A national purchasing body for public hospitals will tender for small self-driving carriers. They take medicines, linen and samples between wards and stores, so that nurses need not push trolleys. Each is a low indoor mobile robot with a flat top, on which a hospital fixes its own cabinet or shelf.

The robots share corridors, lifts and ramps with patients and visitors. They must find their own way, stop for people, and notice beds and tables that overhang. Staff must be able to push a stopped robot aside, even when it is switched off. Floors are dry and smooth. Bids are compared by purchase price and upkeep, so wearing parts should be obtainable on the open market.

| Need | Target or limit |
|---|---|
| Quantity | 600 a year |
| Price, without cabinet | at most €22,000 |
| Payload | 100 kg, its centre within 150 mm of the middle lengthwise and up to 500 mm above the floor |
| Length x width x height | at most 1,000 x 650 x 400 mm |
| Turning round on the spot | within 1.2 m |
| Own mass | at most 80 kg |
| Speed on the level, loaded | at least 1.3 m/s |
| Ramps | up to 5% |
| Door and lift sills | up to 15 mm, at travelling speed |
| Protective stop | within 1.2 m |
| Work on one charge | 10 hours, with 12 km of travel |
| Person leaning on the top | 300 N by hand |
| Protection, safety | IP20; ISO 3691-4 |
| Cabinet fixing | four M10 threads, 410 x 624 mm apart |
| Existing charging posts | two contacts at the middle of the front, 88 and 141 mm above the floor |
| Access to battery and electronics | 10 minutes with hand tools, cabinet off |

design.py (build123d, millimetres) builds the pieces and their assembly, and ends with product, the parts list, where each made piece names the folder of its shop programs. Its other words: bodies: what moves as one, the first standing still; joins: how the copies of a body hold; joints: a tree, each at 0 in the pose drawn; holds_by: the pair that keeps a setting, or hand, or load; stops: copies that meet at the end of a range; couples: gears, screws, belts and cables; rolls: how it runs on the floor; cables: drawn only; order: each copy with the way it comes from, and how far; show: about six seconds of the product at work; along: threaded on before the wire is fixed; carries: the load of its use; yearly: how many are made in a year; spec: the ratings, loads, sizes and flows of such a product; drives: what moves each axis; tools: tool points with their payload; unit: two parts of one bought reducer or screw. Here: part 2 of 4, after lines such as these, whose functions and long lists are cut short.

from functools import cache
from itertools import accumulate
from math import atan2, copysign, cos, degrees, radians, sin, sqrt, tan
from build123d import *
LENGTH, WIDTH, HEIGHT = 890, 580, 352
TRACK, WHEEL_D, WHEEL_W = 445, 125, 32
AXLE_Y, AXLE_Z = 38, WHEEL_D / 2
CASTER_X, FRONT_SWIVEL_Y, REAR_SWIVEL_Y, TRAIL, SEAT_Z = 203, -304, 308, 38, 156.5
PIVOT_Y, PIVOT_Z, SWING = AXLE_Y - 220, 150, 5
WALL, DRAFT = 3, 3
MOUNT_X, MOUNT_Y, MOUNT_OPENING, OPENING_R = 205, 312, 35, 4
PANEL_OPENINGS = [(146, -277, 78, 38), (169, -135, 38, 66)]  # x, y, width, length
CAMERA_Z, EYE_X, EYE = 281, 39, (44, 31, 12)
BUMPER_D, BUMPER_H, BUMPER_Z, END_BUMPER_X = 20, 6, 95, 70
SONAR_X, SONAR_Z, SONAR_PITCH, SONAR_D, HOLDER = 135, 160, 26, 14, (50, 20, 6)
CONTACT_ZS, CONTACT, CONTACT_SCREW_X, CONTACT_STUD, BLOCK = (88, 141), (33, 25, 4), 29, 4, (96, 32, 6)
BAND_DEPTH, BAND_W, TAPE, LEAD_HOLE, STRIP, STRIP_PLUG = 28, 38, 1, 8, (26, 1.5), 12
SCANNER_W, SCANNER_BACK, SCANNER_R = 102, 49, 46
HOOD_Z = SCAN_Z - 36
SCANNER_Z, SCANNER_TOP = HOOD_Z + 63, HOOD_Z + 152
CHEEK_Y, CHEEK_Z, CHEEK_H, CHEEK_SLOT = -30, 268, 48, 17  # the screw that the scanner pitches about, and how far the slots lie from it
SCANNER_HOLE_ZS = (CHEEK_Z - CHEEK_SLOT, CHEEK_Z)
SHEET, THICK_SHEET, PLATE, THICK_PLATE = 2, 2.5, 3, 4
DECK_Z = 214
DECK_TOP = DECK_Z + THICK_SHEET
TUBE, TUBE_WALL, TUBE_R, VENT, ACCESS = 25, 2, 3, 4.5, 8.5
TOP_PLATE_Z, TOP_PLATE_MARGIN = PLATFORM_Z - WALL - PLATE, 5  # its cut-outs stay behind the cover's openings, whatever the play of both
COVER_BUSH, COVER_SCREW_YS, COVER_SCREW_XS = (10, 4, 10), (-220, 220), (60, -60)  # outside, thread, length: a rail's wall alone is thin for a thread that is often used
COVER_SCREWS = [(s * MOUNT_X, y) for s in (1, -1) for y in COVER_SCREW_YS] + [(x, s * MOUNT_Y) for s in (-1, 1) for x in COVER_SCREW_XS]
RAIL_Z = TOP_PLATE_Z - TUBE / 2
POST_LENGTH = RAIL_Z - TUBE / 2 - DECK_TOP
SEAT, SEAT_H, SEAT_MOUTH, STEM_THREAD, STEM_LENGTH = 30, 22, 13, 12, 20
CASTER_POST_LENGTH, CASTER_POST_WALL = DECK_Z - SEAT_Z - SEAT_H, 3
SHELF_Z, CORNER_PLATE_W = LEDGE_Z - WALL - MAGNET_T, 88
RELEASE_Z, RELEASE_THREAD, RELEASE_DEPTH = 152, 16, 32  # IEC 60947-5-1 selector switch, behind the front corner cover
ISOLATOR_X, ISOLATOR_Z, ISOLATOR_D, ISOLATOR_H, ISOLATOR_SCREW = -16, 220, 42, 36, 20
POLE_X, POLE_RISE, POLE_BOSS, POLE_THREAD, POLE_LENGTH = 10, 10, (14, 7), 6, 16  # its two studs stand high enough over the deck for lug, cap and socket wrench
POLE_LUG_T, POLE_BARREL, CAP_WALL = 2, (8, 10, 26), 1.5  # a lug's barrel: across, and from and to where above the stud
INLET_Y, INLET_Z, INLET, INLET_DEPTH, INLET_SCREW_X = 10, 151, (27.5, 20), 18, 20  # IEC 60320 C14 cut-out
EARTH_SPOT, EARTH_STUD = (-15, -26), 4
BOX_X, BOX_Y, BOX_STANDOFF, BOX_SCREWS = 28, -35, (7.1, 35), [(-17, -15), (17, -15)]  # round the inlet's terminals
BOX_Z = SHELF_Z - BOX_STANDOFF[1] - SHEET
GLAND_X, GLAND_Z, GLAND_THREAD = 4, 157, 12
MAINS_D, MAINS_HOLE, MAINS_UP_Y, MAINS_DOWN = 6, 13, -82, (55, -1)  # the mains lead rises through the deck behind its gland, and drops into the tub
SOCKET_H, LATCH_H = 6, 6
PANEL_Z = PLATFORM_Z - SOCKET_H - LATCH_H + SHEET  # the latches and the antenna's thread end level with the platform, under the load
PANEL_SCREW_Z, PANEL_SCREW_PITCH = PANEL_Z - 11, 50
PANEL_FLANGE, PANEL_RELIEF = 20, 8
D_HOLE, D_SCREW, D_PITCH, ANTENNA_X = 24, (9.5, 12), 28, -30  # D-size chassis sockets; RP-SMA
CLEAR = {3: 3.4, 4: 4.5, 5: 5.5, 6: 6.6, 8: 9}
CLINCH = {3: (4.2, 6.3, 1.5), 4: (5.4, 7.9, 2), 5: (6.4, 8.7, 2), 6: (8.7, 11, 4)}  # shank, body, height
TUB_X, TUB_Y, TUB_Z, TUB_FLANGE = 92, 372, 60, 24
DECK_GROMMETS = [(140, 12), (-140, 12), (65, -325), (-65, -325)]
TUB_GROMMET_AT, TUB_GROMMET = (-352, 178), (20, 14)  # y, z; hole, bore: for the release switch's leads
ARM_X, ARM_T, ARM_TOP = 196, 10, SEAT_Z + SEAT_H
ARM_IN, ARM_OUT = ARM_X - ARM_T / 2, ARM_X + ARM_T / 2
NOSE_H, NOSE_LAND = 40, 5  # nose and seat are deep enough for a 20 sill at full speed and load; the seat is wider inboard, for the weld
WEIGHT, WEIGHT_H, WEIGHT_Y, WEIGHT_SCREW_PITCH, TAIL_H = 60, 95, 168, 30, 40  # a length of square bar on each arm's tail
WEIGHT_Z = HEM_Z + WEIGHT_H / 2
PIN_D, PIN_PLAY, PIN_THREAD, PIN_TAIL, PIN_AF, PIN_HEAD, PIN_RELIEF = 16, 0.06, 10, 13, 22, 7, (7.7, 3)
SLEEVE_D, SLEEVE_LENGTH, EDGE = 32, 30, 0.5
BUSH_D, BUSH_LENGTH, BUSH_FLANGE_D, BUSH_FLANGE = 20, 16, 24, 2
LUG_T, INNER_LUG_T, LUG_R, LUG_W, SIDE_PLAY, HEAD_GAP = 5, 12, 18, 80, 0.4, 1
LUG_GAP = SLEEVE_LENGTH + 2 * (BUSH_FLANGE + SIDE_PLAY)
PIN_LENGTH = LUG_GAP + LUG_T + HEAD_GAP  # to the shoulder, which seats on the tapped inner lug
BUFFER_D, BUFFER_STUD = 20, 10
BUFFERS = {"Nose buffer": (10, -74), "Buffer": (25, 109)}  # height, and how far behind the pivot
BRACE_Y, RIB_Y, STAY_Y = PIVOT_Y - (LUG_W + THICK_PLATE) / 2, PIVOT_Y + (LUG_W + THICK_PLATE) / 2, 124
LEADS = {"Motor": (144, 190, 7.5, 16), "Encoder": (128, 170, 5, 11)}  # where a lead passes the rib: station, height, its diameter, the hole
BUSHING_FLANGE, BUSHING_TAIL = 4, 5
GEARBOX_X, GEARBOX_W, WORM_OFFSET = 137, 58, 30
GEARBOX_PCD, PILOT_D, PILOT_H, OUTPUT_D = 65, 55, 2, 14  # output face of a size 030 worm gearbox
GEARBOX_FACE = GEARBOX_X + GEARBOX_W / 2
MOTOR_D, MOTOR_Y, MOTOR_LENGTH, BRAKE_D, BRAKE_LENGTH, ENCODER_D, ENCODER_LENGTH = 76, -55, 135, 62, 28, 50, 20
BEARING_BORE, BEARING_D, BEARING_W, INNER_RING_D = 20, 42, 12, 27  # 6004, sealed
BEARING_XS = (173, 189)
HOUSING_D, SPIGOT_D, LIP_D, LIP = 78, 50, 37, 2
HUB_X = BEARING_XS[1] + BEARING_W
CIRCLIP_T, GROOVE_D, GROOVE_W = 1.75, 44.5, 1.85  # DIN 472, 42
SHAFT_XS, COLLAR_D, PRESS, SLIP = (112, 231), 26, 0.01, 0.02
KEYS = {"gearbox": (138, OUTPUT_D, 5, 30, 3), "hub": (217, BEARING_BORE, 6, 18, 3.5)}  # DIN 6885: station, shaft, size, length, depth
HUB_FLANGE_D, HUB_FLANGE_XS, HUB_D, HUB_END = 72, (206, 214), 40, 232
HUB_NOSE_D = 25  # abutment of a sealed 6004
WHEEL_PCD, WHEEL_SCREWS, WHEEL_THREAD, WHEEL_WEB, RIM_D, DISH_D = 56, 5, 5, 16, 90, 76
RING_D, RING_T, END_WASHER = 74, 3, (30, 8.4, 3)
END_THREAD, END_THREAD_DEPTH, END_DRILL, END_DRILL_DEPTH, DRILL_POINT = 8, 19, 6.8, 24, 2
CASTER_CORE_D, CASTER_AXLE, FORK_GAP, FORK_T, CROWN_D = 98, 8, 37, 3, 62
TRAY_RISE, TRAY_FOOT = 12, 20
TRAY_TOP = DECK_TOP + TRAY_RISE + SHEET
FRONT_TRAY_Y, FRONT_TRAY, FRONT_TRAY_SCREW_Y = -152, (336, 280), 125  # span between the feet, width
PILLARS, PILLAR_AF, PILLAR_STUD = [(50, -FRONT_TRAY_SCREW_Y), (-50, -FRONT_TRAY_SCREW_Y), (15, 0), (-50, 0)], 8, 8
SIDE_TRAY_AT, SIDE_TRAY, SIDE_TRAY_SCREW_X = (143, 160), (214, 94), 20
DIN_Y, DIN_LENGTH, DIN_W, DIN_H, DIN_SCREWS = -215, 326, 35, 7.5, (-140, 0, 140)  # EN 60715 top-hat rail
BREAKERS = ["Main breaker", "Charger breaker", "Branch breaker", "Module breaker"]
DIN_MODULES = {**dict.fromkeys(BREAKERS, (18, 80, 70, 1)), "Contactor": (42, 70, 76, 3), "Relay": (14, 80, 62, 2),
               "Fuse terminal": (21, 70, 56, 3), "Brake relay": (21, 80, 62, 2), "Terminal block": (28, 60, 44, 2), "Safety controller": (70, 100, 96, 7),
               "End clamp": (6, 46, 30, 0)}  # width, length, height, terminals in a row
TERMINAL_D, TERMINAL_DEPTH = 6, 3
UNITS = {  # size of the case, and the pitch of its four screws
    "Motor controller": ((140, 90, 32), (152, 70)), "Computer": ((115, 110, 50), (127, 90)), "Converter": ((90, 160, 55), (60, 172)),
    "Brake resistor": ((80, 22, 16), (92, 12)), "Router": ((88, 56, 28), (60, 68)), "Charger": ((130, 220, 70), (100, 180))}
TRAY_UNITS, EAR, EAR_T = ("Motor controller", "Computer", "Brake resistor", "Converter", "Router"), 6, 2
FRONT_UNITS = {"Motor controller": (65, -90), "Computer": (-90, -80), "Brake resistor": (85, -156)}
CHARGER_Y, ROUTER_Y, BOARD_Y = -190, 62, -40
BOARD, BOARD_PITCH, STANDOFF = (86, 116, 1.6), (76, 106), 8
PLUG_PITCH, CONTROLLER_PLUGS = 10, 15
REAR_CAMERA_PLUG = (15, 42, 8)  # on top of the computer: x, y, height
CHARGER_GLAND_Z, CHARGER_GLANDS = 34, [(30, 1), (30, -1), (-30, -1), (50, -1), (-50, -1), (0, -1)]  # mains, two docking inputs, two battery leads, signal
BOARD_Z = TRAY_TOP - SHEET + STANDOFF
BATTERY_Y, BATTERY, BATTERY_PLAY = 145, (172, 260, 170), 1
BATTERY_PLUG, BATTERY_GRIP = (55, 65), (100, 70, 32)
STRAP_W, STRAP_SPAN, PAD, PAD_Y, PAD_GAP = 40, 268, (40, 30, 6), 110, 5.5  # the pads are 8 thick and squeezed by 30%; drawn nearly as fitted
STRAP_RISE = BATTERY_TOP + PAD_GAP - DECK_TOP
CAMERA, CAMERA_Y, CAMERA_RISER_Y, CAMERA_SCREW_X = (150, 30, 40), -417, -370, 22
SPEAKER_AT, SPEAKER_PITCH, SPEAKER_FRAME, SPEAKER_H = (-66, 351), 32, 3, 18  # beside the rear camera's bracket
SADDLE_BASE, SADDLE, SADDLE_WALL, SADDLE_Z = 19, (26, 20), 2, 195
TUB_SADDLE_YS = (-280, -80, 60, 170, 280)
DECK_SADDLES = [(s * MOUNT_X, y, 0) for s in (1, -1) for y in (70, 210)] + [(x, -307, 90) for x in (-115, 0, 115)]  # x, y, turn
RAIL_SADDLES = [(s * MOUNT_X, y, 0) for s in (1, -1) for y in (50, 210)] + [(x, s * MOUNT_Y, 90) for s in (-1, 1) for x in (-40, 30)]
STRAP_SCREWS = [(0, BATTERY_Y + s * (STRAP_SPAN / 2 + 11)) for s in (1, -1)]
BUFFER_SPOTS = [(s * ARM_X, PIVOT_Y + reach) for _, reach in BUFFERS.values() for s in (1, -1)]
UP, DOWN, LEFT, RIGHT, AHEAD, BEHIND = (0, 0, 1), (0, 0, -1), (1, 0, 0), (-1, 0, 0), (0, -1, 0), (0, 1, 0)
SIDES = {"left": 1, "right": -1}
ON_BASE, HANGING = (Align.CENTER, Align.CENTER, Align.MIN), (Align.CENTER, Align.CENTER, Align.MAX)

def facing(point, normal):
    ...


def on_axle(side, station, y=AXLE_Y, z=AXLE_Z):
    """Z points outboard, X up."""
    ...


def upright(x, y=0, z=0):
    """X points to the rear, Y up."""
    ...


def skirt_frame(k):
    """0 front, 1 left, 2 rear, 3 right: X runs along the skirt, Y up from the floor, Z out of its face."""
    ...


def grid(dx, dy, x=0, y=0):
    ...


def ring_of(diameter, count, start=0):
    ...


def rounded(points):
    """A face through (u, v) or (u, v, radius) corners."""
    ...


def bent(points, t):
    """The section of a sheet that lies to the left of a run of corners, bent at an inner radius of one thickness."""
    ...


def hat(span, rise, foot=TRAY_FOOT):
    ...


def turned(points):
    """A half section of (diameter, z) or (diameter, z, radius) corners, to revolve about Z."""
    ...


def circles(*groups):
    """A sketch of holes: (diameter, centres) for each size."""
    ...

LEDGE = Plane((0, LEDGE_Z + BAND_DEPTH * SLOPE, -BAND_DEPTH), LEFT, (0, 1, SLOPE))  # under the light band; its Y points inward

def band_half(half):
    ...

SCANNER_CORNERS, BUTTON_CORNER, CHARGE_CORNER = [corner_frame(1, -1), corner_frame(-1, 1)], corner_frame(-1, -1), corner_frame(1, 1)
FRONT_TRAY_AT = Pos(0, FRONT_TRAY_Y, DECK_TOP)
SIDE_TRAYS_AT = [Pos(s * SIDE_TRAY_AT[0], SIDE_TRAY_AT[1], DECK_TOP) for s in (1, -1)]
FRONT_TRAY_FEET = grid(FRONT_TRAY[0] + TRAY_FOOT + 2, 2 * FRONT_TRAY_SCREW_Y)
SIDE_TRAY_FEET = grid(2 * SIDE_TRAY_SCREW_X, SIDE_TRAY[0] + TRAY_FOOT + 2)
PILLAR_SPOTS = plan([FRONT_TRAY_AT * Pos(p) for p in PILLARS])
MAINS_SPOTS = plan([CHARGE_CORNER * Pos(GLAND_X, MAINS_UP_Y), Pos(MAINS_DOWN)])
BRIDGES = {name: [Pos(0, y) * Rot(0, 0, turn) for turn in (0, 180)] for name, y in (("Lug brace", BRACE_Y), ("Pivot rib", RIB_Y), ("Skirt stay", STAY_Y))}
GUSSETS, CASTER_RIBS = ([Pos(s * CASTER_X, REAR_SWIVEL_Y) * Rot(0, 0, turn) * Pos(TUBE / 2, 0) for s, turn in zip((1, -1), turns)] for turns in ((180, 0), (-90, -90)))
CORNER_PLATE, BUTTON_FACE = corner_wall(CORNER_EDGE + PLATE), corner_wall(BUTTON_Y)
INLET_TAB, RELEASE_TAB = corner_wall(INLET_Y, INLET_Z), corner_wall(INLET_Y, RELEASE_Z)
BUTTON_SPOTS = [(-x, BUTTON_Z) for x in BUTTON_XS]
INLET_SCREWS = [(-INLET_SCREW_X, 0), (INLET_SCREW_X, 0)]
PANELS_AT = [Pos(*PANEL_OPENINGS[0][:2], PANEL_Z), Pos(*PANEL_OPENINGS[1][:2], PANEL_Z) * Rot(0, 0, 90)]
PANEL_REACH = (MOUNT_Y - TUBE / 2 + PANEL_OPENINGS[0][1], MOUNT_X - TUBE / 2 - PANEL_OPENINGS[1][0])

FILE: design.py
PANEL_SOCKETS = ((22 - D_PITCH, 22), (-D_PITCH / 2, D_PITCH / 2))
PANEL_SCREWS = [(s * PANEL_SCREW_PITCH / 2, PANEL_SCREW_Z - PANEL_Z) for s in (1, -1)]


def socket_screws(x):
    return [(x + s * D_SCREW[0], -s * D_SCREW[1]) for s in (1, -1)]


def connector_plate(k, more=()):
    length = max(PANEL_OPENINGS[k][2:]) + 8
    with BuildPart() as plate:
        extrude(Plane.YZ * bent([(24, 0), (-PANEL_REACH[k], 0), (-PANEL_REACH[k], -PANEL_FLANGE)], SHEET), length / 2, both=True)
        holes = circles((D_HOLE, [(x, 0) for x in PANEL_SOCKETS[k]]), (CLEAR[3], [p for x in PANEL_SOCKETS[k] for p in socket_screws(x)]), *more)
        extrude(holes, -SHEET, mode=Mode.SUBTRACT)
        extrude(Plane.XZ * circles((CLINCH[4][0], PANEL_SCREWS)), PANEL_REACH[k], mode=Mode.SUBTRACT)
    return plate.part


def make_stop_panel():
    return connector_plate(0, [(6.5, [(ANTENNA_X, 0)])])


def make_application_panel():
    with BuildPart() as plate:
        add(connector_plate(1))
        chamfer(plate.edges().filter_by(Axis.Y).group_by(Axis.Z)[0], PANEL_RELIEF)  # the flange clears the middle post and its weld, and bears on the rail alone
    return plate.part


def make_front_tray():
    units = [p for name, (x, y) in FRONT_UNITS.items() for p in grid(*UNITS[name][1], x, y - FRONT_TRAY_Y)]
    with BuildPart() as tray:
        extrude(Plane.XZ * hat(FRONT_TRAY[0], TRAY_RISE), FRONT_TRAY[1] / 2, both=True)
        holes = circles((CLEAR[5], FRONT_TRAY_FEET + PILLARS), (CLINCH[4][0], units), (CLINCH[5][0], [(x, DIN_Y - FRONT_TRAY_Y) for x in DIN_SCREWS]))
        extrude(holes, TRAY_RISE + SHEET, mode=Mode.SUBTRACT)
    return tray.part


def make_side_tray():
    """One pattern for both sides: converter on the left, board and router on the right."""
    with BuildPart() as tray:
        extrude(Plane.YZ * hat(SIDE_TRAY[0], TRAY_RISE), SIDE_TRAY[1] / 2, both=True)
        holes = circles((CLEAR[5], SIDE_TRAY_FEET), (CLINCH[4][0], grid(*UNITS["Converter"][1]) + grid(*UNITS["Router"][1], 0, ROUTER_Y)),
                        (CLINCH[3][0], grid(*BOARD_PITCH, 0, BOARD_Y)))
        extrude(holes, TRAY_RISE + SHEET, mode=Mode.SUBTRACT)
    return tray.part


def make_battery_strap():
    with BuildPart() as strap:
        extrude(Plane.YZ * hat(STRAP_SPAN, STRAP_RISE), STRAP_W / 2, both=True)
        extrude(circles((CLEAR[5], [(x, y - BATTERY_Y) for x, y in STRAP_SCREWS])), SHEET, mode=Mode.SUBTRACT)
    return strap.part


def make_interface_board():
    with BuildPart() as board:
        with BuildSketch():
            Rectangle(*BOARD[:2])
            with GridLocations(*BOARD_PITCH, 2, 2):
                Circle(3.2 / 2, mode=Mode.SUBTRACT)
        extrude(amount=BOARD[2])
    return board.part


# ---------------------------------------------------------------- bogie and drive

ARM_AXLE = (AXLE_Y - PIVOT_Y, AXLE_Z - PIVOT_Z)
GEARBOX_SCREWS = ring_of(GEARBOX_PCD, 4, 45)
ARM_TAIL = (WEIGHT_Y - PIVOT_Y, WEIGHT_Z - PIVOT_Z)
WEIGHT_SCREWS = [(0, s * WEIGHT_SCREW_PITCH / 2) for s in (1, -1)]
TAIL_HOLES = [(ARM_TAIL[0] + along, ARM_TAIL[1]) for _, along in WEIGHT_SCREWS]


def blind_thread(mouth):
    """The half section of a tapped hole, from the drill's point up."""
    return [(0, mouth - END_DRILL_DEPTH - DRILL_POINT), (END_DRILL, mouth - END_DRILL_DEPTH), (END_DRILL, mouth - END_THREAD_DEPTH),
            (END_THREAD, mouth - END_THREAD_DEPTH), (END_THREAD, mouth)]


def make_bogie_arm():
    """Its origin is the pivot: the nose carries the front caster, the tail the drive and the traction weight."""
    nose, top, seat = FRONT_SWIVEL_Y + SEAT / 2 - PIVOT_Y, ARM_TOP - PIVOT_Z, SEAT_Z - PIVOT_Z
    (u, v), r = ARM_AXLE, HOUSING_D / 2 + 1
    crest, neck = seat + NOSE_H, -LUG_W / 2 - 13  # the nose comes down to pass under the lug brace
    end, low, high = ARM_TAIL[0] + WEIGHT / 2, ARM_TAIL[1] - TAIL_H / 2, ARM_TAIL[1] + TAIL_H / 2
    with BuildPart() as arm:
        with BuildSketch():
            add(rounded([(nose, crest), (nose, seat), (nose + 5, seat, 10), (neck, -20, 60), (u - 105, -34, 50), (u - 22, v - r, r - 2), (u + r, v - r, r - 2),
                         (u + r, low, 10), (end, low, 5), (end, high, 5), (u + r, high, 10), (u + 14, top, 10), (neck, top, 20), (neck - 16, crest, 10)]))
            add(rounded([(u - 125, 4, 5), (u - 14, v + r + 12, 10), (u + 12, v + r + 12, 10), (u - 4, 4, 10)]), mode=Mode.SUBTRACT)
            add(circles((SLEEVE_D + 0.2, [(0, 0)]), (SPIGOT_D, [ARM_AXLE]), (CLEAR[6], [(u + x, v + y) for x, y in GEARBOX_SCREWS]), (CLEAR[8], TAIL_HOLES)), mode=Mode.SUBTRACT)
        extrude(amount=ARM_T)
    return arm.part


def make_traction_weight():
    """Behind the axle it loads the drive wheel by 1.4 times its weight, and adds nothing to what pitches the chassis. z = 0 lies against the arm."""
    with BuildPart() as weight:
        Box(WEIGHT_H, WEIGHT, WEIGHT, align=HANGING)
        for x, y in WEIGHT_SCREWS:
            revolve(Pos(x, y) * turned([*blind_thread(0), (0, 0)]), Axis((x, y, 0), UP), mode=Mode.SUBTRACT)
    return weight.part


def make_pivot_sleeve():
    with BuildPart() as sleeve:
        Cylinder(SLEEVE_D / 2, SLEEVE_LENGTH, align=ON_BASE)
        Hole(BUSH_D / 2)
        chamfer(sleeve.edges().filter_by(GeomType.CIRCLE), EDGE)
    return sleeve.part


PIN_END, PIN_NECK = -PIN_LENGTH - PIN_TAIL, -PIN_LENGTH - PIN_RELIEF[1]  # the thread runs out at the neck
PIN_PROFILE = [(PIN_THREAD - 3, PIN_END), (PIN_THREAD, PIN_END + 1.5), (PIN_THREAD, PIN_NECK), (PIN_RELIEF[0], PIN_NECK), (PIN_RELIEF[0], -PIN_LENGTH),
               (PIN_D - PIN_PLAY - 2, -PIN_LENGTH), (PIN_D - PIN_PLAY, 1 - PIN_LENGTH), (PIN_D - PIN_PLAY, 0)]


def make_pivot_pin():
    """A shoulder bolt, driven from outside: with it and two plugs out, a bogie comes down whole."""
    with BuildPart() as pin:
        with BuildSketch():
            RegularPolygon(PIN_AF / 2, 6, major_radius=False)
        extrude(amount=PIN_HEAD)
        revolve(turned([(0, PIN_PROFILE[0][1]), *PIN_PROFILE, (0, 0)]), Axis.Z)
    return pin.part


# The housing's z = 0 is the gearbox face.
HOUSING_BODY, HOUSING_FLOOR = ARM_IN - GEARBOX_FACE, HUB_X - GEARBOX_FACE
HOUSING_LENGTH, HOUSING_GROOVE, RECESS = HOUSING_FLOOR + LIP, BEARING_XS[0] - GEARBOX_FACE, PILOT_H + 0.5
HOUSING_OUTSIDE = [(SPIGOT_D - SLIP - 2, HOUSING_LENGTH), (SPIGOT_D - SLIP, HOUSING_LENGTH - 1), (SPIGOT_D - SLIP, HOUSING_BODY),
                   (HOUSING_D - 1, HOUSING_BODY), (HOUSING_D, HOUSING_BODY - 0.5), (HOUSING_D, 0.5), (HOUSING_D - 1, 0)]
HOUSING_INSIDE = [(PILOT_D + 1, 0), (PILOT_D, 0.5), (PILOT_D, RECESS), (BEARING_D + 1, RECESS), (BEARING_D, RECESS + 0.5),
                  (BEARING_D, HOUSING_FLOOR), (LIP_D, HOUSING_FLOOR), (LIP_D, HOUSING_LENGTH)]


def make_bearing_housing():
    with BuildPart() as housing:
        revolve(turned(HOUSING_OUTSIDE + HOUSING_INSIDE), Axis.Z)
        with Locations((0, 0, HOUSING_GROOVE)):
            Cylinder(GROOVE_D / 2, GROOVE_W, align=HANGING, mode=Mode.SUBTRACT)
        extrude(circles((CLEAR[6], GEARBOX_SCREWS)), HOUSING_BODY, mode=Mode.SUBTRACT)
    return housing.part


# The shaft's z is the station along the axle. Each half runs from its end to the collar between the bearings.
SHAFT_INNER = [(OUTPUT_D - SLIP - 2, SHAFT_XS[0]), (OUTPUT_D - SLIP, SHAFT_XS[0] + 1), (OUTPUT_D - SLIP, BEARING_XS[0] - 2),
               (BEARING_BORE + PRESS - 2, BEARING_XS[0] - 2), (BEARING_BORE + PRESS, BEARING_XS[0] - 1),
               (BEARING_BORE + PRESS, BEARING_XS[0] + BEARING_W), (COLLAR_D, BEARING_XS[0] + BEARING_W)]
SHAFT_OUTER = [(BEARING_BORE - SLIP - 2, SHAFT_XS[1]), (BEARING_BORE - SLIP, SHAFT_XS[1] - 1), (BEARING_BORE - SLIP, HUB_X),
               (BEARING_BORE + PRESS, HUB_X), (BEARING_BORE + PRESS, BEARING_XS[1]), (COLLAR_D, BEARING_XS[1])]


def make_wheel_shaft():
    with BuildPart() as shaft:
        revolve(turned([(0, SHAFT_XS[0]), *SHAFT_INNER, *SHAFT_OUTER[::-1], *blind_thread(SHAFT_XS[1])[::-1]]), Axis.Z)
        for station, d, size, length, depth in KEYS.values():
            with BuildSketch(Plane((d / 2 - depth, 0, station), UP, LEFT)):
                SlotOverall(length, size)
            extrude(amount=size, mode=Mode.SUBTRACT)
    return shaft.part


# The hub's z is the station along the axle; its nose bears on the outer bearing's inner ring alone, and slopes away from the seal.
HUB_OUTER = [(HUB_D - SLIP - 2, HUB_END), (HUB_D - SLIP, HUB_END - 1), (HUB_D - SLIP, HUB_FLANGE_XS[1]),
             (HUB_FLANGE_D - 1, HUB_FLANGE_XS[1]), (HUB_FLANGE_D, HUB_FLANGE_XS[1] - 0.5)]
HUB_INNER = [(HUB_NOSE_D, HUB_X), (COLLAR_D + 4, HUB_X + 1), (COLLAR_D + 4, HUB_FLANGE_XS[0]),
             (HUB_FLANGE_D - 1, HUB_FLANGE_XS[0]), (HUB_FLANGE_D, HUB_FLANGE_XS[0] + 0.5)]
HUB_BORE = [(BEARING_BORE + 1, HUB_END), (BEARING_BORE, HUB_END - 0.5), (BEARING_BORE, HUB_X + 0.5), (BEARING_BORE + 1, HUB_X)]
HUB_KEYWAY = 12.8  # from the axis, DIN 6885 for a 20 shaft
WHEEL_HOLES = ring_of(WHEEL_PCD, WHEEL_SCREWS)


def make_hub():
    with BuildPart() as hub:
        revolve(turned(HUB_OUTER + HUB_INNER[::-1] + HUB_BORE[::-1]), Axis.Z)
        Box(HUB_KEYWAY, KEYS["hub"][2], HUB_END, align=(Align.MIN, Align.CENTER, Align.MIN), mode=Mode.SUBTRACT)
        extrude(circles((WHEEL_THREAD, WHEEL_HOLES)), HUB_END, mode=Mode.SUBTRACT)
    return hub.part


def make_wheel_ring():
    with BuildPart() as ring:
        with BuildSketch():
            Circle(RING_D / 2)
            add(circles((HUB_D + 1, [(0, 0)]), (CLEAR[5], WHEEL_HOLES)), mode=Mode.SUBTRACT)
        extrude(amount=RING_T)
    return ring.part


# ---------------------------------------------------------------- bought: wheels, casters and gearmotor


def tread(bore, edge):
    w = WHEEL_W / 2
    with BuildPart() as tyre:
        revolve(turned([(bore, -w), (WHEEL_D, -w, edge), (WHEEL_D, w, edge), (bore, w)]), Axis.Z)
    return tyre.part


def make_drive_tread():
    return tread(RIM_D, 5)


def make_drive_core():
    w, inner = WHEEL_W / 2, HUB_FLANGE_XS[1] - TRACK / 2
    outer = inner + WHEEL_WEB
    with BuildPart() as core:
        revolve(turned([(HUB_D, inner), (DISH_D, inner), (DISH_D, -w), (RIM_D, -w), (RIM_D, w), (DISH_D, w), (DISH_D, outer), (HUB_D, outer)]), Axis.Z)
        extrude(circles((CLEAR[5], WHEEL_HOLES)), w, both=True, mode=Mode.SUBTRACT)
    return core.part


def make_caster_tread():
    return tread(CASTER_CORE_D, 6)


def make_caster_core():
    boss, side = FORK_GAP / 2 - 0.1, WHEEL_W / 2
    half = [(CASTER_AXLE + 0.1, boss), (22, boss), (28, side + 1), (CASTER_CORE_D - 22, side), (CASTER_CORE_D - 18, side - 1),
            (CASTER_CORE_D - 18, side - 4), (CASTER_CORE_D - 12, side - 4), (CASTER_CORE_D - 10, side), (CASTER_CORE_D, side)]  # boss, thread guard, seam, rim
    with BuildPart() as core:
        revolve(turned(half + [(d, -z) for d, z in half[::-1]]), Axis.Z)
    return core.part


def make_caster_stem():
    """The fixed half of the swivel: threaded stem, spanner flats, upper race, king pin and lower race. z = 0 is the seat."""
    with BuildPart() as stem:
        revolve(turned([(0, STEM_LENGTH), (STEM_THREAD - 2, STEM_LENGTH), (STEM_THREAD, STEM_LENGTH - 1), (STEM_THREAD, -5), (36, -5), (CROWN_D - 8, -8), (CROWN_D - 8, -10),
                        (16, -10), (16, -16.2), (34, -16.2), (34, -20), (0, -20)]), Axis.Z)
        with BuildSketch():
            RegularPolygon(27 / 2, 6, major_radius=False)
        extrude(amount=-5)
    return stem.part


def make_caster_fork():
    drop, x = AXLE_Z - SEAT_Z, FORK_GAP / 2
    with BuildPart() as fork:
        revolve(turned([(16.1, -10.1), (CROWN_D - 4, -10.1, 4), (CROWN_D - 4, -22), (FORK_GAP, -22), (FORK_GAP, -16.1), (16.1, -16.1)]), Axis.Z)
        leg = rounded([(-19, -20), (-19, -30, 10), (TRAIL - 3, drop - 15, 6), (TRAIL + 19, drop + 2, 6), (TRAIL + 9, drop + 40, 60), (26, -20)])
        for start in (x, -x - FORK_T):
            extrude(Plane.YZ.offset(start) * leg, FORK_T)
        with Locations(upright(0, TRAIL, drop)):  # riveted axle
            Cylinder(CASTER_AXLE / 2, FORK_GAP)
            with Locations((0, 0, x + FORK_T + 1), (0, 0, -x - FORK_T - 1)):
                Cylinder(6, 2)
    return fork.part


# The gearmotor's origin is the middle of its output; the motor points ahead
WORM_AXIS = Plane((0, 0, WORM_OFFSET), LEFT, BEHIND)
WORM_D, WORM_WHEEL_D, QUILL_D, MOTOR_SHAFT = 16, 43, 25, 10
MOTOR_END = MOTOR_Y - MOTOR_LENGTH
BRAKE_END = MOTOR_END - BRAKE_LENGTH
GEARBOX_THREAD = 11


def make_gearbox_case():
    w = GEARBOX_W / 2
    with BuildPart() as case:
        with Locations(upright(0)):
            Cylinder(37.5, GEARBOX_W)
            Cylinder(PILOT_D / 2 - 0.01, GEARBOX_W + 2 * PILOT_H)
        revolve(WORM_AXIS * turned([(0, MOTOR_Y), (MOTOR_D, MOTOR_Y), (MOTOR_D, MOTOR_Y + 8), (50, MOTOR_Y + 12), (50, 42, 5), (0, 42)]), Axis((0, 0, WORM_OFFSET), BEHIND))
        with Locations(upright(0)):
            Cylinder(WORM_WHEEL_D / 2 + 2, 22, mode=Mode.SUBTRACT)
            Cylinder(QUILL_D / 2 + 0.03, 2 * GEARBOX_W, mode=Mode.SUBTRACT)
        revolve(WORM_AXIS * turned([(0, MOTOR_Y), (WORM_D + 3, MOTOR_Y), (WORM_D + 3, 22), (MOTOR_SHAFT + 0.06, 22), (MOTOR_SHAFT + 0.06, 36), (0, 36)]),
                Axis((0, 0, WORM_OFFSET), BEHIND), mode=Mode.SUBTRACT)
        for start in (w - GEARBOX_THREAD, -w):
            extrude(Plane.YZ.offset(start) * circles((6, GEARBOX_SCREWS)), GEARBOX_THREAD, mode=Mode.SUBTRACT)
    return case.part


def make_worm_wheel():
    _, d, size, _, depth = KEYS["gearbox"]
    with BuildPart() as wheel:
        Cylinder(QUILL_D / 2, GEARBOX_W + 2 * PILOT_H)
        Cylinder(WORM_WHEEL_D / 2, 21.8)
        Hole(d / 2)
        Box(d / 2 - depth + size + 0.3, size, 2 * GEARBOX_W, align=(Align.MIN, Align.CENTER, Align.CENTER), mode=Mode.SUBTRACT)
    return wheel.part


def make_motor_stator():
    """Can, magnets and end shields along Z, with the lead box on top."""
    bore, a, b = MOTOR_SHAFT + 0.06, MOTOR_END, MOTOR_Y
    with BuildPart() as stator:
        revolve(turned([(bore, a), (MOTOR_D, a, 4), (MOTOR_D, b), (bore, b), (bore, b - 10), (68, b - 10), (68, b - 22), (53, b - 22),
                        (53, a + 38), (68, a + 38), (68, a + 10), (bore, a + 10)]), Axis.Z)
        with Locations((0, -MOTOR_D / 2 - 5, a + 22)):
            Box(26, 16, 30)
    return stator.part


def make_motor_rotor():
    """Armature, commutator and the worm on one shaft."""
    a, b = MOTOR_END, MOTOR_Y
    with BuildPart() as rotor:
        revolve(turned([(0, BRAKE_END - 12), (MOTOR_SHAFT, BRAKE_END - 12), (MOTOR_SHAFT, a + 10.1), (24, a + 10.1), (24, a + 36), (52, a + 36), (52, b - 20), (16, b - 20), (16, b - 10.1),
                        (MOTOR_SHAFT, b - 10.1), (MOTOR_SHAFT, -20), (WORM_D, -20), (WORM_D, 20), (MOTOR_SHAFT, 20), (MOTOR_SHAFT, 34), (0, 34)]), Axis.Z)
    return rotor.part


def make_motor_brake():
    """Springs apply it, its coil lifts it; the lever latches it off if there is no battery for the release switch. Its disc is not drawn."""
    bore = MOTOR_SHAFT + 2
    with BuildPart() as brake:
        revolve(turned([(bore, BRAKE_END), (BRAKE_D, BRAKE_END, 2), (BRAKE_D, MOTOR_END), (bore, MOTOR_END)]), Axis.Z)
        with Locations((0, -BRAKE_D / 2 - 3, BRAKE_END + 4)):
            Box(16, 12, 3)
    return brake.part


def make_encoder():
    a = BRAKE_END - ENCODER_LENGTH
    with BuildPart() as encoder:
        revolve(turned([(0, a), (ENCODER_D, a, 3), (ENCODER_D, BRAKE_END), (MOTOR_SHAFT + 2, BRAKE_END), (MOTOR_SHAFT + 2, a + 6), (0, a + 6)]), Axis.Z)
        with Locations((0, -ENCODER_D / 2 - 2, a + 10)):
            Box(14, 10, 10)
    return encoder.part


# ---------------------------------------------------------------- bought: sensors and electrics


def make_scanner_hood():
    with BuildPart() as hood:
        revolve(turned([(0, HOOD_Z), (2 * SCANNER_R + 4, HOOD_Z, 2), (2 * SCANNER_R + 4, HOOD_Z + 4), (2 * SCANNER_R - 3, HOOD_Z + 4),
                        (2 * SCANNER_R - 3, HOOD_Z + 7), (2 * SCANNER_R, HOOD_Z + 7), (2 * SCANNER_R, HOOD_Z + 18, 4),
                        (74, SCANNER_Z - 6), (2 * SCANNER_R, SCANNER_Z - 6), (2 * SCANNER_R, SCANNER_Z), (0, SCANNER_Z)]), Axis.Z)
        with Locations((0, 10 - SCANNER_BACK, HOOD_Z + 7)):  # the column in the blind sector
            Box(36, 20, SCANNER_Z - HOOD_Z - 7, align=ON_BASE)
    return hood.part


SCANNER_PLUG_Z = SCANNER_TOP - 17


def make_scanner_body():
    x = SCANNER_W / 2
    with BuildPart() as body:
        with BuildSketch(Plane.XY.offset(SCANNER_Z)):
            Circle(SCANNER_R)
            add(rounded([(-x, -SCANNER_BACK, 3), (x, -SCANNER_BACK, 3), (x, -14), (SCANNER_R - 2, 12), (2 - SCANNER_R, 12), (-x, -14)]))
        extrude(amount=SCANNER_TOP - SCANNER_Z)
        chamfer(body.faces().sort_by(Axis.Z)[-1].edges(), 2)
        with Locations(*[facing((u, -SCANNER_BACK, SCANNER_PLUG_Z), AHEAD) for u in (5, 25)]):  # glands of the system plug
            Cylinder(7, 10, align=ON_BASE)
        for start in (x - 10, -x):
            extrude(Plane.YZ.offset(start) * circles((5, [(CHEEK_Y, z) for z in SCANNER_HOLE_ZS])), 10, mode=Mode.SUBTRACT)
    return body.part


def make_camera():
    with BuildPart() as camera:
        Box(*CAMERA, align=ON_BASE)
        fillet(camera.edges().filter_by(Axis.Y), 4)
        with Locations(*[facing((s * EYE_X, -CAMERA[1] / 2, CAMERA[2] / 2), AHEAD) for s in (1, -1)]):
            Cone(13, 11, 3, align=ON_BASE)
        with Locations((0, CAMERA[1] / 2 + 4, CAMERA[2] / 2)):
            Box(14, 8, 8)
        extrude(circles((4, [(s * CAMERA_SCREW_X, 0) for s in (1, -1)])), 8, mode=Mode.SUBTRACT)
    return camera.part


def make_sonar():
    """Two transducers on a small board, with a plug behind."""
    with BuildPart() as sonar:
        Box(45, 20, 1.6, align=HANGING)
        Box(12, 6, 8, align=HANGING)
        with GridLocations(SONAR_PITCH, 0, 2, 1):
            Cylinder(SONAR_D / 2, HOLDER[2] + 1.5, align=ON_BASE)
    return sonar.part


def band_tape(half):
    """Foam tape under strip and diffuser; it takes up the formed ledge's unevenness."""
    with BuildPart() as tape:
        Box(2 * (band_half(half) - BAND_W / 2), BAND_W, TAPE, align=HANGING)
        Hole(LEAD_HOLE / 2)
    return tape.part

def light_strip(half):
    """Chips 1.2 apart under one face of diffusing silicone, which glows evenly."""
    with BuildPart() as strip:
        Box(2 * (band_half(half) - BAND_W / 2), *STRIP, align=ON_BASE)
        Cylinder(LEAD_HOLE / 2 - 0.75, STRIP_PLUG, align=HANGING)  # keyed plug, through the ledge
    return strip.part


def make_battery():
    with BuildPart() as battery:
        Box(*BATTERY, align=ON_BASE)
        fillet(battery.edges().filter_by(Axis.Z), 6)
        with Locations((*BATTERY_PLUG, BATTERY[2])):  # keyed plug: two poles and the CAN pair
            Box(36, 48, 18, align=ON_BASE)
        with Locations((0, 0, BATTERY[2])):  # a well with a carrying handle across it, over the centre of gravity
            Box(*BATTERY_GRIP, align=HANGING, mode=Mode.SUBTRACT)
            Box(BATTERY_GRIP[0], 16, 8, align=HANGING)
    return battery.part


def make_din_rail():
    x = DIN_W / 2
    half = [(x - 4, 0), (x - 4, DIN_H - 1), (x, DIN_H - 1), (x, DIN_H), (x - 5, DIN_H), (x - 5, 1)]
    with BuildPart() as rail:
        extrude(Plane.YZ * rounded(half + [(-y, z) for y, z in half[::-1]]), DIN_LENGTH / 2, both=True)
        extrude(circles((CLEAR[5], [(x, 0) for x in DIN_SCREWS])), 1, mode=Mode.SUBTRACT)
    return rail.part


def terminals(name):
    """The mouths of a module's terminals: the front row from left to right, then the rear row."""
    width, length, height, count = DIN_MODULES[name]
    return [(((count - 1) / 2 - k) * width / count, s * 0.39 * length, 0.7 * height) for s in (-1, 1) for k in range(count)]


@cache
def din_module(name):
    """A stepped case with terminals on both shoulders and a foot that hooks under the rail's flanges."""
    width, length, height, count = DIN_MODULES[name]
    y, shoulder, hook = length / 2, 0.7 * height, DIN_W / 2
    half = [(hook, DIN_H), (hook, DIN_H - 1), (hook - 0.6, DIN_H - 1), (hook + 0.5, 4), (y, 4), (y, shoulder), (0.55 * y, shoulder), (0.55 * y, height)]
    with BuildPart() as module:
        extrude(Plane.YZ * rounded(half + [(-u, z) for u, z in half[::-1]]), width / 2, both=True)
        if count:
            with Locations(*terminals(name)):
                Hole(TERMINAL_D / 2, TERMINAL_DEPTH)
        if "breaker" in name:
            with Locations((0, 6, height)):
                Box(10, 7, 9, align=ON_BASE)
    return module.part


def make_busbar():
    """Feeds the four breakers side by side."""
    pitch = DIN_MODULES["Main breaker"][0]
    with BuildPart() as comb:
        Box(len(BREAKERS) * pitch - 2, 12, 8, align=ON_BASE)
        with GridLocations(pitch, 0, len(BREAKERS), 1):
            Cylinder(TERMINAL_D / 2, TERMINAL_DEPTH, align=HANGING)
    return comb.part


def case(name):
    """A unit's plain case: with ears for screws from above if it stands on a tray, else with four M4 threads underneath."""
    size, pitch = UNITS[name]
    with BuildPart() as box:
        Box(*size, align=ON_BASE)
        fillet(box.edges().filter_by(Axis.Z), 5)
        if name in TRAY_UNITS:
            with BuildSketch():
                RectangleRounded(*(p + 2 * EAR for p in pitch), 3)
                add(circles((CLEAR[4], grid(*pitch))), mode=Mode.SUBTRACT)
            extrude(amount=EAR_T)
        else:
            extrude(circles((4, grid(*pitch))), 8, mode=Mode.SUBTRACT)
    return box.part


def make_motor_controller():
    x, y, z = UNITS["Motor controller"][0]
    with BuildPart() as unit:
        add(case("Motor controller"))
        with Locations((0, -10, z)), GridLocations(0, 9, 1, 7):  # cooling fins
            Box(x, 5, 20, mode=Mode.SUBTRACT)
        with Locations((0, y / 2 - 11, z)), GridLocations(CONTROLLER_PLUGS, 0, 9, 1):  # plugs
            Box(13, 14, 8, align=ON_BASE)
    return unit.part


def make_computer():
    x, y, z = UNITS["Computer"][0]
    with BuildPart() as unit:
        add(case("Computer"))
        with Locations((0, -8, z)), GridLocations(10, 0, 9, 1):  # cooling fins
            Box(5, y - 36, 12, mode=Mode.SUBTRACT)
        with Locations((0, y / 2 + 3, z - 15)), GridLocations(PLUG_PITCH, 0, 9, 1):  # plugs
            Box(8, 6, 14)
        with Locations((*REAR_CAMERA_PLUG[:2], z)):
            Box(8, 14, REAR_CAMERA_PLUG[2], align=ON_BASE)
    return unit.part


def make_brake_resistor():
    x, _, z = UNITS["Brake resistor"][0]
    with BuildPart() as unit:
        add(case("Brake resistor"))
        with Locations((10, 0, z)), GridLocations(0, 5, 1, 3):  # cooling fins
            Box(x - 20, 2, 6, mode=Mode.SUBTRACT)
        with Locations((10 - x / 2, 0, z)):  # plug
            Box(12, 14, 6, align=ON_BASE)
    return unit.part


def make_converter():
    x, y, z = UNITS["Converter"][0]
    with BuildPart() as unit:
        add(case("Converter"))
        with Locations((0, 10, z)), GridLocations(13, 13, 6, 9):  # perforated lid
            Cylinder(3.5, 6, mode=Mode.SUBTRACT)
        with Locations((0, 10 - y / 2, z)):  # terminal strip
            Box(70, 12, 6, align=ON_BASE)
    return unit.part


def make_router():
    with BuildPart() as unit:
        add(case("Router"))
        with Locations((0, 20, UNITS["Router"][0][2])), GridLocations(2 * PLUG_PITCH, 0, 4, 1):  # plugs
            Box(14, 12, 6, align=ON_BASE)
    return unit.part


def make_charger():
    x, y, z = UNITS["Charger"][0]
    with BuildPart() as unit:
        add(case("Charger"))
        with Locations((0, 0, z)), GridLocations(10, 0, 11, 1):  # cooling fins
            Box(5, y, 24, mode=Mode.SUBTRACT)
        with Locations(*[facing((u, s * y / 2, CHARGER_GLAND_Z), (0, s, 0)) for u, s in CHARGER_GLANDS]):
            Cylinder(8, 10, align=ON_BASE)
    return unit.part


def make_speaker():
    with BuildPart() as speaker:
        with BuildSketch():
            RectangleRounded(SPEAKER_PITCH + 8, SPEAKER_PITCH + 8, 4)
            add(circles((CLEAR[3], grid(SPEAKER_PITCH, SPEAKER_PITCH))), mode=Mode.SUBTRACT)
        extrude(amount=SPEAKER_FRAME)
        revolve(turned([(0, SPEAKER_FRAME), (36, SPEAKER_FRAME), (22, 11), (22, SPEAKER_H), (0, SPEAKER_H)]), Axis.Z)
        Cone(17, 6, 7, align=ON_BASE, mode=Mode.SUBTRACT)
    return speaker.part


@cache
def make_button():
    with BuildPart() as button:
        revolve(turned([(0, 7), (21, 7), (21, 8), (25, 8), (28, 5), (28, 0), (22, 0), (22, -16), (18, -16), (18, -28), (0, -28)]), Axis.Z)
    return button.part


def make_release_switch():
    """A bezel with a wing knob, which stays where it is turned."""
    with BuildPart() as switch:
        revolve(turned([(0, 10), (15, 10), (15, 7), (20, 6), (20, 0), (RELEASE_THREAD, 0), (RELEASE_THREAD, -12), (15, -12), (15, -RELEASE_DEPTH), (0, -RELEASE_DEPTH)]), Axis.Z)
        with BuildSketch(Plane.XY.offset(10)):
            SlotOverall(18, 5, rotation=90)
        extrude(amount=11)
    return switch.part


POLES = [(s * POLE_X, POLE_RISE) for s in (1, -1)]
SPINDLE = [(d, ISOLATOR_H - depth) for d, depth in ((0, 0), (8, 0), (8, 14), (12, 14), (12, 17), (0, 17))]  # of the isolator's knob, captive by its collar


def make_isolator():
    """For mounting on a surface: only its two studs pass the wall, on insulating bosses."""
    with BuildPart() as isolator:
        with BuildSketch():
            RectangleRounded(2 * ISOLATOR_SCREW + 10, 2 * ISOLATOR_SCREW + 10, 5)
            add(circles((CLEAR[4], grid(2 * ISOLATOR_SCREW, 2 * ISOLATOR_SCREW))), mode=Mode.SUBTRACT)
        extrude(amount=4)
        Cylinder(ISOLATOR_D / 2, ISOLATOR_H, align=ON_BASE)
        with Locations(*POLES):
            Cylinder(POLE_BOSS[0] / 2, POLE_BOSS[1], align=HANGING)
            Cylinder(POLE_THREAD / 2, POLE_LENGTH, align=HANGING)
        revolve(turned(SPINDLE), Axis.Z, mode=Mode.SUBTRACT)
    return isolator.part


def make_isolator_knob():
    with BuildPart() as knob:
        with BuildSketch(Plane.XY.offset(ISOLATOR_H)):
            Circle(24)
            with PolarLocations(27, 8):
                Circle(6, mode=Mode.SUBTRACT)
        extrude(amount=20)
        revolve(turned(SPINDLE), Axis.Z)
    return knob.part


def make_pole_lug():
    """z = 0 lies on the isolator's boss; the sleeved barrel points up, along Y."""
    d, start, end = POLE_BARREL
    with BuildPart() as eye:
        with BuildSketch():
            Circle(POLE_THREAD)
            Rectangle(d, start + d / 2, align=(Align.CENTER, Align.MIN))
            Circle(POLE_THREAD / 2 + 0.2, mode=Mode.SUBTRACT)
        extrude(amount=POLE_LUG_T)
        with Locations(facing((0, start, d / 2), BEHIND)):
            Cylinder(d / 2, end - start, align=ON_BASE)
    return eye.part


def make_pole_cap():
    """It is pushed over nut and lug onto the boss; the lug's neck leaves by its notch."""
    bore, grip, depth = POLE_BOSS[0] - 0.2, 3.5, POLE_LENGTH - POLE_BOSS[1] + 1
    outside, top = bore + 2 * CAP_WALL, depth + CAP_WALL
    with BuildPart() as cap:
        revolve(turned([(bore, -grip), (outside, -grip), (outside, top, 2), (0, top), (0, depth), (bore, depth)]), Axis.Z)
        with Locations((0, 0, POLE_LUG_T)):
            Box(POLE_BARREL[0], outside, POLE_LUG_T + grip, align=(Align.CENTER, Align.MIN, Align.MAX), mode=Mode.SUBTRACT)
    return cap.part


def make_gland():
    with BuildPart() as gland:
        revolve(turned([(MAINS_D, -8), (GLAND_THREAD, -8), (GLAND_THREAD, 5.5), (16.7, 5.5), (16.7, 17), (12, 22), (MAINS_D, 22)]), Axis.Z)
        add(nut(MAINS_D, 15, 3.5))
    return gland.part


def make_inlet():
    with BuildPart() as inlet:
        with BuildSketch():
            SlotOverall(50, 22)
            add(circles((CLEAR[3], INLET_SCREWS)), mode=Mode.SUBTRACT)
        extrude(amount=3)
        with BuildSketch():
            RectangleRounded(INLET[0] - 0.5, INLET[1] - 0.5, 2)
        extrude(amount=-INLET_DEPTH)
        with Locations((0, 0, 3)):
            Box(24, 16, 16, align=HANGING, mode=Mode.SUBTRACT)
        with Locations((-7, -2, -13), (7, -2, -13), (0, 2, -13)):
            Box(2, 4, 12, align=ON_BASE)
    return inlet.part


@cache
def d_socket(poles=0, mouth=None):
    """A D-size chassis socket, fixed from behind: round with a latch, or with a rectangular mouth."""
    top = SOCKET_H
    with BuildPart() as socket:
        with BuildSketch():
            RectangleRounded(26, 31, 3)
            add(circles((3, socket_screws(0))), mode=Mode.SUBTRACT)
        extrude(amount=-5)
        revolve(turned([(0, -20), (20, -20), (20, 0), (D_HOLE - 0.4, 0), (D_HOLE - 0.4, top), (20, top), (20, top - 3), (0, top - 3)]), Axis.Z)
        if poles:
            Cylinder(7.5, top, align=ON_BASE)
            extrude(Pos(0, 0, top) * circles((1.6, ring_of(10, poles))), -6, mode=Mode.SUBTRACT)
            with Locations((0, 10, top)):
                Box(8, 3, LATCH_H, align=ON_BASE)  # latch
        else:
            Box(*mouth, 2 * top, mode=Mode.SUBTRACT)
    return socket.part


def make_antenna_socket():
    with BuildPart() as socket:
        revolve(turned([(0, -14), (5, -14), (5, -2), (10, -2), (10, 0), (6.35, 0), (6.35, 12), (4, 12), (4, 9), (0, 9)]), Axis.Z)
    return socket.part


def grommet(hole, bore, sheet):
    lip = hole + 4
    with BuildPart() as ring:
        revolve(turned([(bore, -2), (lip, -2), (lip, 0), (hole, 0), (hole, sheet), (lip, sheet), (lip, sheet + 2), (bore, sheet + 2)]), Axis.Z)
    return ring.part


def lead_bushing(bore, hole, sheet):
    """It shuts round the lead and grips it as it is pushed into the sheet; z = 0 is under its flange."""
    tail = -sheet - BUSHING_TAIL
    with BuildPart() as bushing:
        revolve(turned([(bore, tail), (hole - 2, tail), (hole + 0.8, -sheet), (hole, -sheet), (hole, 0), (hole + 3, 0), (hole + 3, BUSHING_FLANGE), (bore, BUSHING_FLANGE)]), Axis.Z)
    return bushing.part


def make_saddle():
    """A loop on a sticky foot; cables run through it along Y."""
    width, height = SADDLE
    with BuildPart() as saddle:
        with BuildSketch(Plane.XZ), Locations((0, height / 2)):
            RectangleRounded(width, height, 2 * SADDLE_WALL)
            RectangleRounded(width - 2 * SADDLE_WALL, height - 2 * SADDLE_WALL, SADDLE_WALL, mode=Mode.SUBTRACT)
        extrude(amount=3, both=True)
        Box(SADDLE_BASE, SADDLE_BASE, SADDLE_WALL, align=ON_BASE)
    return saddle.part


# ---------------------------------------------------------------- bought: standard parts

BUTTON_HEADS = {3: (5.7, 1.65, 2), 4: (7.6, 2.2, 2.5), 5: (9.5, 2.75, 3), 6: (10.5, 3.3, 4), 8: (14, 4.4, 5)}


@cache
def button_screw(d, length):
    head, height, key = BUTTON_HEADS[d]
    with BuildPart() as screw:
        revolve(turned([(0, -length), (d, -length), (d, 0), (head, 0), (head, 0.15 * height), (0.9 * head, 0.4 * height), (0.68 * head, 0.8 * height), (0.45 * head, height), (0, height)]), Axis.Z)
        with BuildSketch(Plane.XY.offset(height)):
            RegularPolygon(key / 2, 6, major_radius=False)
        extrude(amount=-0.6 * height, mode=Mode.SUBTRACT)
    return screw.part


def countersunk_screw(d, length):
    head, key = 2.24 * d, BUTTON_HEADS[d][2]
    with BuildPart() as screw:
        revolve(turned([(0, -length), (d, -length), (d, (d - head) / 2), (head, 0), (0, 0)]), Axis.Z)
        with BuildSketch():
            RegularPolygon(key / 2, 6, major_radius=False)
        extrude(amount=-0.4 * d, mode=Mode.SUBTRACT)
    return screw.part


@cache
def set_screw(d, length):
    with BuildPart() as screw:
        revolve(turned([(0, -length), (0.76 * d, -length), (d, 0.12 * d - length), (d, 0), (0, 0)]), Axis.Z)
        with BuildSketch():
            RegularPolygon(d / 4, 6, major_radius=False)
        extrude(amount=-0.6 * d, mode=Mode.SUBTRACT)
    return screw.part


@cache
def ring(outside, bore, height):
    with BuildPart() as part:
        Cylinder(outside / 2, height, align=ON_BASE)
        if bore:
            Hole(bore / 2)
    return part.part


@cache
def nut(d, flats, height, collar=0):
    with BuildPart() as part:
        with BuildSketch():
            RegularPolygon(flats / 2, 6, major_radius=False)
        extrude(amount=height)
        Cylinder(0.47 * flats, height + collar, align=ON_BASE)
        Hole(d / 2)
    return part.part


@cache
def clinch_nut(d):
    shank, body, height = CLINCH[d]
    with BuildPart() as part:
        revolve(turned([(d, -0.9), (shank, -0.9), (shank, 0), (body, 0), (body, height), (d, height)]), Axis.Z)
    return part.part


def make_pillar():
    """A hexagon spacer with an M5 stud below and an M5 thread above; z = 0 stands on the deck."""
    with BuildPart() as pillar:
        with BuildSketch():
            RegularPolygon(PILLAR_AF / 2, 6, major_radius=False)
        extrude(amount=TRAY_RISE)
        Cylinder(5 / 2, PILLAR_STUD, align=HANGING)
        with Locations((0, 0, TRAY_RISE)):
            Hole(5 / 2, PILLAR_STUD)
    return pillar.part


def make_bush():
    with BuildPart() as bush:
        revolve(turned([(PIN_D, BUSH_FLANGE), (BUSH_FLANGE_D, BUSH_FLANGE), (BUSH_FLANGE_D, 0), (BUSH_D + 0.04, 0), (BUSH_D + 0.04, BUSH_FLANGE - BUSH_LENGTH),
                        (PIN_D, BUSH_FLANGE - BUSH_LENGTH)]), Axis.Z)
    return bush.part


def make_circlip():
    with BuildPart() as clip:
        with BuildSketch():
            Circle(GROOVE_D / 2)
            Circle(LIP_D / 2, mode=Mode.SUBTRACT)
            Rectangle(GROOVE_D, 10, align=(Align.MIN, Align.CENTER), mode=Mode.SUBTRACT)
        extrude(amount=CIRCLIP_T)
    return clip.part


def parallel_key(which):
    _, d, size, length, depth = KEYS[which]
    with BuildPart() as key:
        with BuildSketch(Plane((d / 2 - depth, 0, 0), UP, LEFT)):
            SlotOverall(length, size)
        extrude(amount=size)
    return key.part


def buffer(name):
    with BuildPart() as stop:
        Cylinder(BUFFER_D / 2, BUFFERS[name][0], align=HANGING)
        Cylinder(6 / 2, BUFFER_STUD, align=ON_BASE)
    return stop.part


def make_bumper():
    with BuildPart() as bumper:
        Cone(0.42 * BUMPER_D, BUMPER_D / 2, BUMPER_H, align=HANGING)
    return bumper.part


LUG_BARREL = (6.5, 0, 12)


def make_ring_terminal():
    """Its crimp barrel stands beside the nut."""
    with BuildPart() as eye:
        add(ring(10, 4.3, 1))
        with Locations(LUG_BARREL):
            Cylinder(2, LUG_BARREL[2], align=HANGING)
    return eye.part


def make_pad():
    with BuildPart() as pad:
        Box(*PAD, align=HANGING)
    return pad.part


# ---------------------------------------------------------------- where each copy stands; left before right, front before rear

FLIP = Rot(180, 0, 0)
FRONT = skirt_frame(0)
SWIVELS = {f"{end} {side}": (s * CASTER_X, y) for end, y in (("front", FRONT_SWIVEL_Y), ("rear", REAR_SWIVEL_Y)) for side, s in SIDES.items()}


def both(place):
    """The places that a function gives for the left side (1) and the right side (-1)."""
    return [at for s in SIDES.values() for at in place(s)]


def spots(frame, points, z=0, turn=Location()):
    return [frame * Pos(x, y, z) * turn for x, y in points]


def under(places, stack):
    """Where the nuts sit for screws that pass through so thick a stack."""
    return [at * Pos(0, 0, -stack) * FLIP for at in places]


FLOOR = Location()
GEARBOXES = both(lambda s: [Pos(s * GEARBOX_X, AXLE_Y, AXLE_Z)])
MOTORS = [at * WORM_AXIS.location for at in GEARBOXES]
DRIVE_WHEELS = both(lambda s: [on_axle(s, TRACK / 2)])
WEIGHTS = both(lambda s: [on_axle(s, ARM_IN, WEIGHT_Y, WEIGHT_Z)])
BEARINGS = both(lambda s: [on_axle(s, x) for x in BEARING_XS])
CASTERS = [Pos(x, y, SEAT_Z) for x, y in SWIVELS.values()]
CASTER_WHEELS = [upright(x, y + TRAIL, AXLE_Z) for x, y in SWIVELS.values()]
BANDS = [skirt_frame(k) * LEDGE.location * Pos(0, 0, TAPE) for k in range(4)]
SONARS = spots(FRONT, [(SONAR_X, SONAR_Z), (-SONAR_X, SONAR_Z)], -WALL - HOLDER[2])
CONTACTS = spots(FRONT, [(0, z) for z in CONTACT_ZS])
BUTTONS = spots(BUTTON_CORNER * BUTTON_FACE.location, BUTTON_SPOTS)
ISOLATOR = CHARGE_CORNER * CORNER_PLATE.location * Pos(-ISOLATOR_X, ISOLATOR_Z)
POLES_AT = spots(ISOLATOR, POLES, -POLE_BOSS[1], Rot(0, 180, 0))
RELEASE = BUTTON_CORNER * RELEASE_TAB.location
INLET_AT = CHARGE_CORNER * INLET_TAB.location
EARTH = CHARGE_CORNER * Pos(*EARTH_SPOT, SHELF_Z)
GLAND = CHARGE_CORNER * facing((GLAND_X, BOX_Y, GLAND_Z), AHEAD)
SOCKETS = [at * Pos(x, 0, -SHEET) for at, xs in zip(PANELS_AT, PANEL_SOCKETS) for x in xs]
ANTENNA = PANELS_AT[0] * Pos(ANTENNA_X, 0, -SHEET)
BOARD_AT = Pos(-SIDE_TRAY_AT[0], SIDE_TRAY_AT[1] + BOARD_Y, BOARD_Z)
UNITS_AT = {**{name: Pos(*at, TRAY_TOP) for name, at in FRONT_UNITS.items()}, "Converter": Pos(*SIDE_TRAY_AT, TRAY_TOP),
            "Router": Pos(-SIDE_TRAY_AT[0], SIDE_TRAY_AT[1] + ROUTER_Y, TRAY_TOP), "Charger": Pos(0, CHARGER_Y, TUB_Z + SHEET)}

PLACES = {
    "Deck": [FLOOR],
    "Post": both(lambda s: [Pos(s * MOUNT_X, y, DECK_TOP + POST_LENGTH / 2) for y in (-MOUNT_Y, PIVOT_Y, MOUNT_Y)]),
    "Load mount": both(lambda s: [Pos(s * MOUNT_X, y, HEIGHT) for y in (-MOUNT_Y, MOUNT_Y)]),
    "Side rail": both(lambda s: [Pos(s * MOUNT_X, 0, RAIL_Z) * Plane.XZ.location]),
    "Cross rail": [upright(0, y, RAIL_Z) for y in (-MOUNT_Y, MOUNT_Y)],
    "Cover bush": spots(FLOOR, COVER_SCREWS, TOP_PLATE_Z - COVER_BUSH[2]),
    **{name: both(lambda s: [Plane((s * (ARM_X + way * (LUG_GAP / 2 + thickness)), PIVOT_Y, PIVOT_Z), (0, -s * way, 0), (-s * way, 0, 0)).location])
       for name, way, thickness in (("Outer lug", 1, LUG_T), ("Inner lug", -1, INNER_LUG_T))},
    **{name: [at * Plane.XZ.offset(-THICK_PLATE / 2).location for at in places] for name, places in BRIDGES.items()},
    "Caster post": both(lambda s: [Pos(s * CASTER_X, REAR_SWIVEL_Y, DECK_Z - CASTER_POST_LENGTH / 2)]),
    "Caster seat": [at * FLIP for at in CASTERS[2:]],
    "Nose seat": [at * Rot(0, 0, turn) * FLIP for at, turn in zip(CASTERS, (0, 180))],
    **{name: [at * Pos(0, 0, DECK_Z) * Plane.XZ.offset(-THICK_SHEET / 2).location for at in places] for name, places in (("Gusset", GUSSETS), ("Caster rib", CASTER_RIBS))},
    "Button plate": [BUTTON_CORNER],
    "Button bracket": [BUTTON_CORNER],
    "Charge plate": [CHARGE_CORNER],
    "Inlet box": [CHARGE_CORNER],
    "Box standoff": spots(CHARGE_CORNER, BOX_SCREWS, SHELF_Z, FLIP),
    "Box screw": spots(CHARGE_CORNER, BOX_SCREWS, BOX_Z, FLIP),
    "Gland": [GLAND],
    "Gland nut": under([GLAND], SHEET),
    "Mains bushing": spots(FLOOR, MAINS_SPOTS, DECK_TOP),
    "Tub": [FLOOR],
    "End bracket": [FLOOR, Rot(0, 0, 180)],
    "Deck grommet": spots(FLOOR, DECK_GROMMETS, DECK_Z),
    "Tub grommet": [on_axle(-1, TUB_X - SHEET, *TUB_GROMMET_AT)],
    **{f"{lead} bushing": both(lambda s: [facing((s * x, RIB_Y - THICK_PLATE / 2, z), AHEAD)]) for lead, (x, z, _, _) in LEADS.items()},
    "Tub saddle": [on_axle(-1, TUB_X, y, SADDLE_Z) for y in TUB_SADDLE_YS],
    "Deck saddle": [Pos(x, y, DECK_TOP) * Rot(0, 0, turn) for x, y, turn in DECK_SADDLES],
    "Rail saddle": [Pos(x, y, RAIL_Z - TUBE / 2) * Rot(180, 0, turn) for x, y, turn in RAIL_SADDLES],
    "Nose buffer": spots(FLOOR, BUFFER_SPOTS[:2], DECK_Z),
    "Buffer": spots(FLOOR, BUFFER_SPOTS[2:], DECK_Z),
    "Buffer nut": spots(FLOOR, BUFFER_SPOTS, DECK_TOP),
    "Bogie arm": both(lambda s: [upright(s * ARM_X - ARM_T / 2, PIVOT_Y, PIVOT_Z)]),
    "Traction weight": WEIGHTS,
    "Weight screw": [screw for at in WEIGHTS for screw in spots(at, WEIGHT_SCREWS, ARM_T)],
    "Pivot sleeve": both(lambda s: [on_axle(s, ARM_X - SLEEVE_LENGTH / 2, PIVOT_Y, PIVOT_Z)]),
    "Pivot bush": both(lambda s: [facing((s * ARM_X + way * SLEEVE_LENGTH / 2, PIVOT_Y, PIVOT_Z), (way, 0, 0)) for way in (1, -1)]),
    "Pivot pin": both(lambda s: [on_axle(s, ARM_X - LUG_GAP / 2 + PIN_LENGTH, PIVOT_Y, PIVOT_Z)]),
    "Bearing housing": both(lambda s: [on_axle(s, GEARBOX_FACE)]),
    "Bearing outer ring": BEARINGS,
    "Bearing inner ring": BEARINGS,
    "Circlip": both(lambda s: [on_axle(s, BEARING_XS[0] - CIRCLIP_T)]),
    "Wheel shaft": both(lambda s: [on_axle(s, 0)]),
    "Gearbox key": both(lambda s: [on_axle(s, KEYS["gearbox"][0])]),
    "Hub key": both(lambda s: [on_axle(s, KEYS["hub"][0])]),
    "Gearbox case": GEARBOXES,
    "Worm wheel": both(lambda s: [on_axle(s, GEARBOX_X)]),
    "Motor stator": MOTORS,
    "Motor rotor": MOTORS,
    "Encoder": MOTORS,
    "Motor brake": MOTORS,
    "Gearbox screw": both(lambda s: spots(on_axle(s, ARM_OUT), GEARBOX_SCREWS)),
    "Hub": both(lambda s: [on_axle(s, 0)]),
    "End washer": both(lambda s: [on_axle(s, HUB_END)]),
    "End screw": both(lambda s: [on_axle(s, HUB_END + END_WASHER[2])]),
    "Drive wheel core": DRIVE_WHEELS,
    "Drive wheel tread": DRIVE_WHEELS,
    "Wheel ring": both(lambda s: [on_axle(s, HUB_FLANGE_XS[1] + WHEEL_WEB)]),
    "Wheel screw": both(lambda s: spots(on_axle(s, HUB_FLANGE_XS[1] + WHEEL_WEB + RING_T), WHEEL_HOLES)),
    "Caster stem": CASTERS,
    "Caster fork": CASTERS,
    "Caster wheel core": CASTER_WHEELS,
    "Caster wheel tread": CASTER_WHEELS,
    "Front tray": [FRONT_TRAY_AT],
    "Tray pillar": spots(FLOOR, PILLAR_SPOTS, DECK_TOP),
    "Side tray": SIDE_TRAYS_AT,
    "DIN rail": [Pos(0, DIN_Y, TRAY_TOP)],
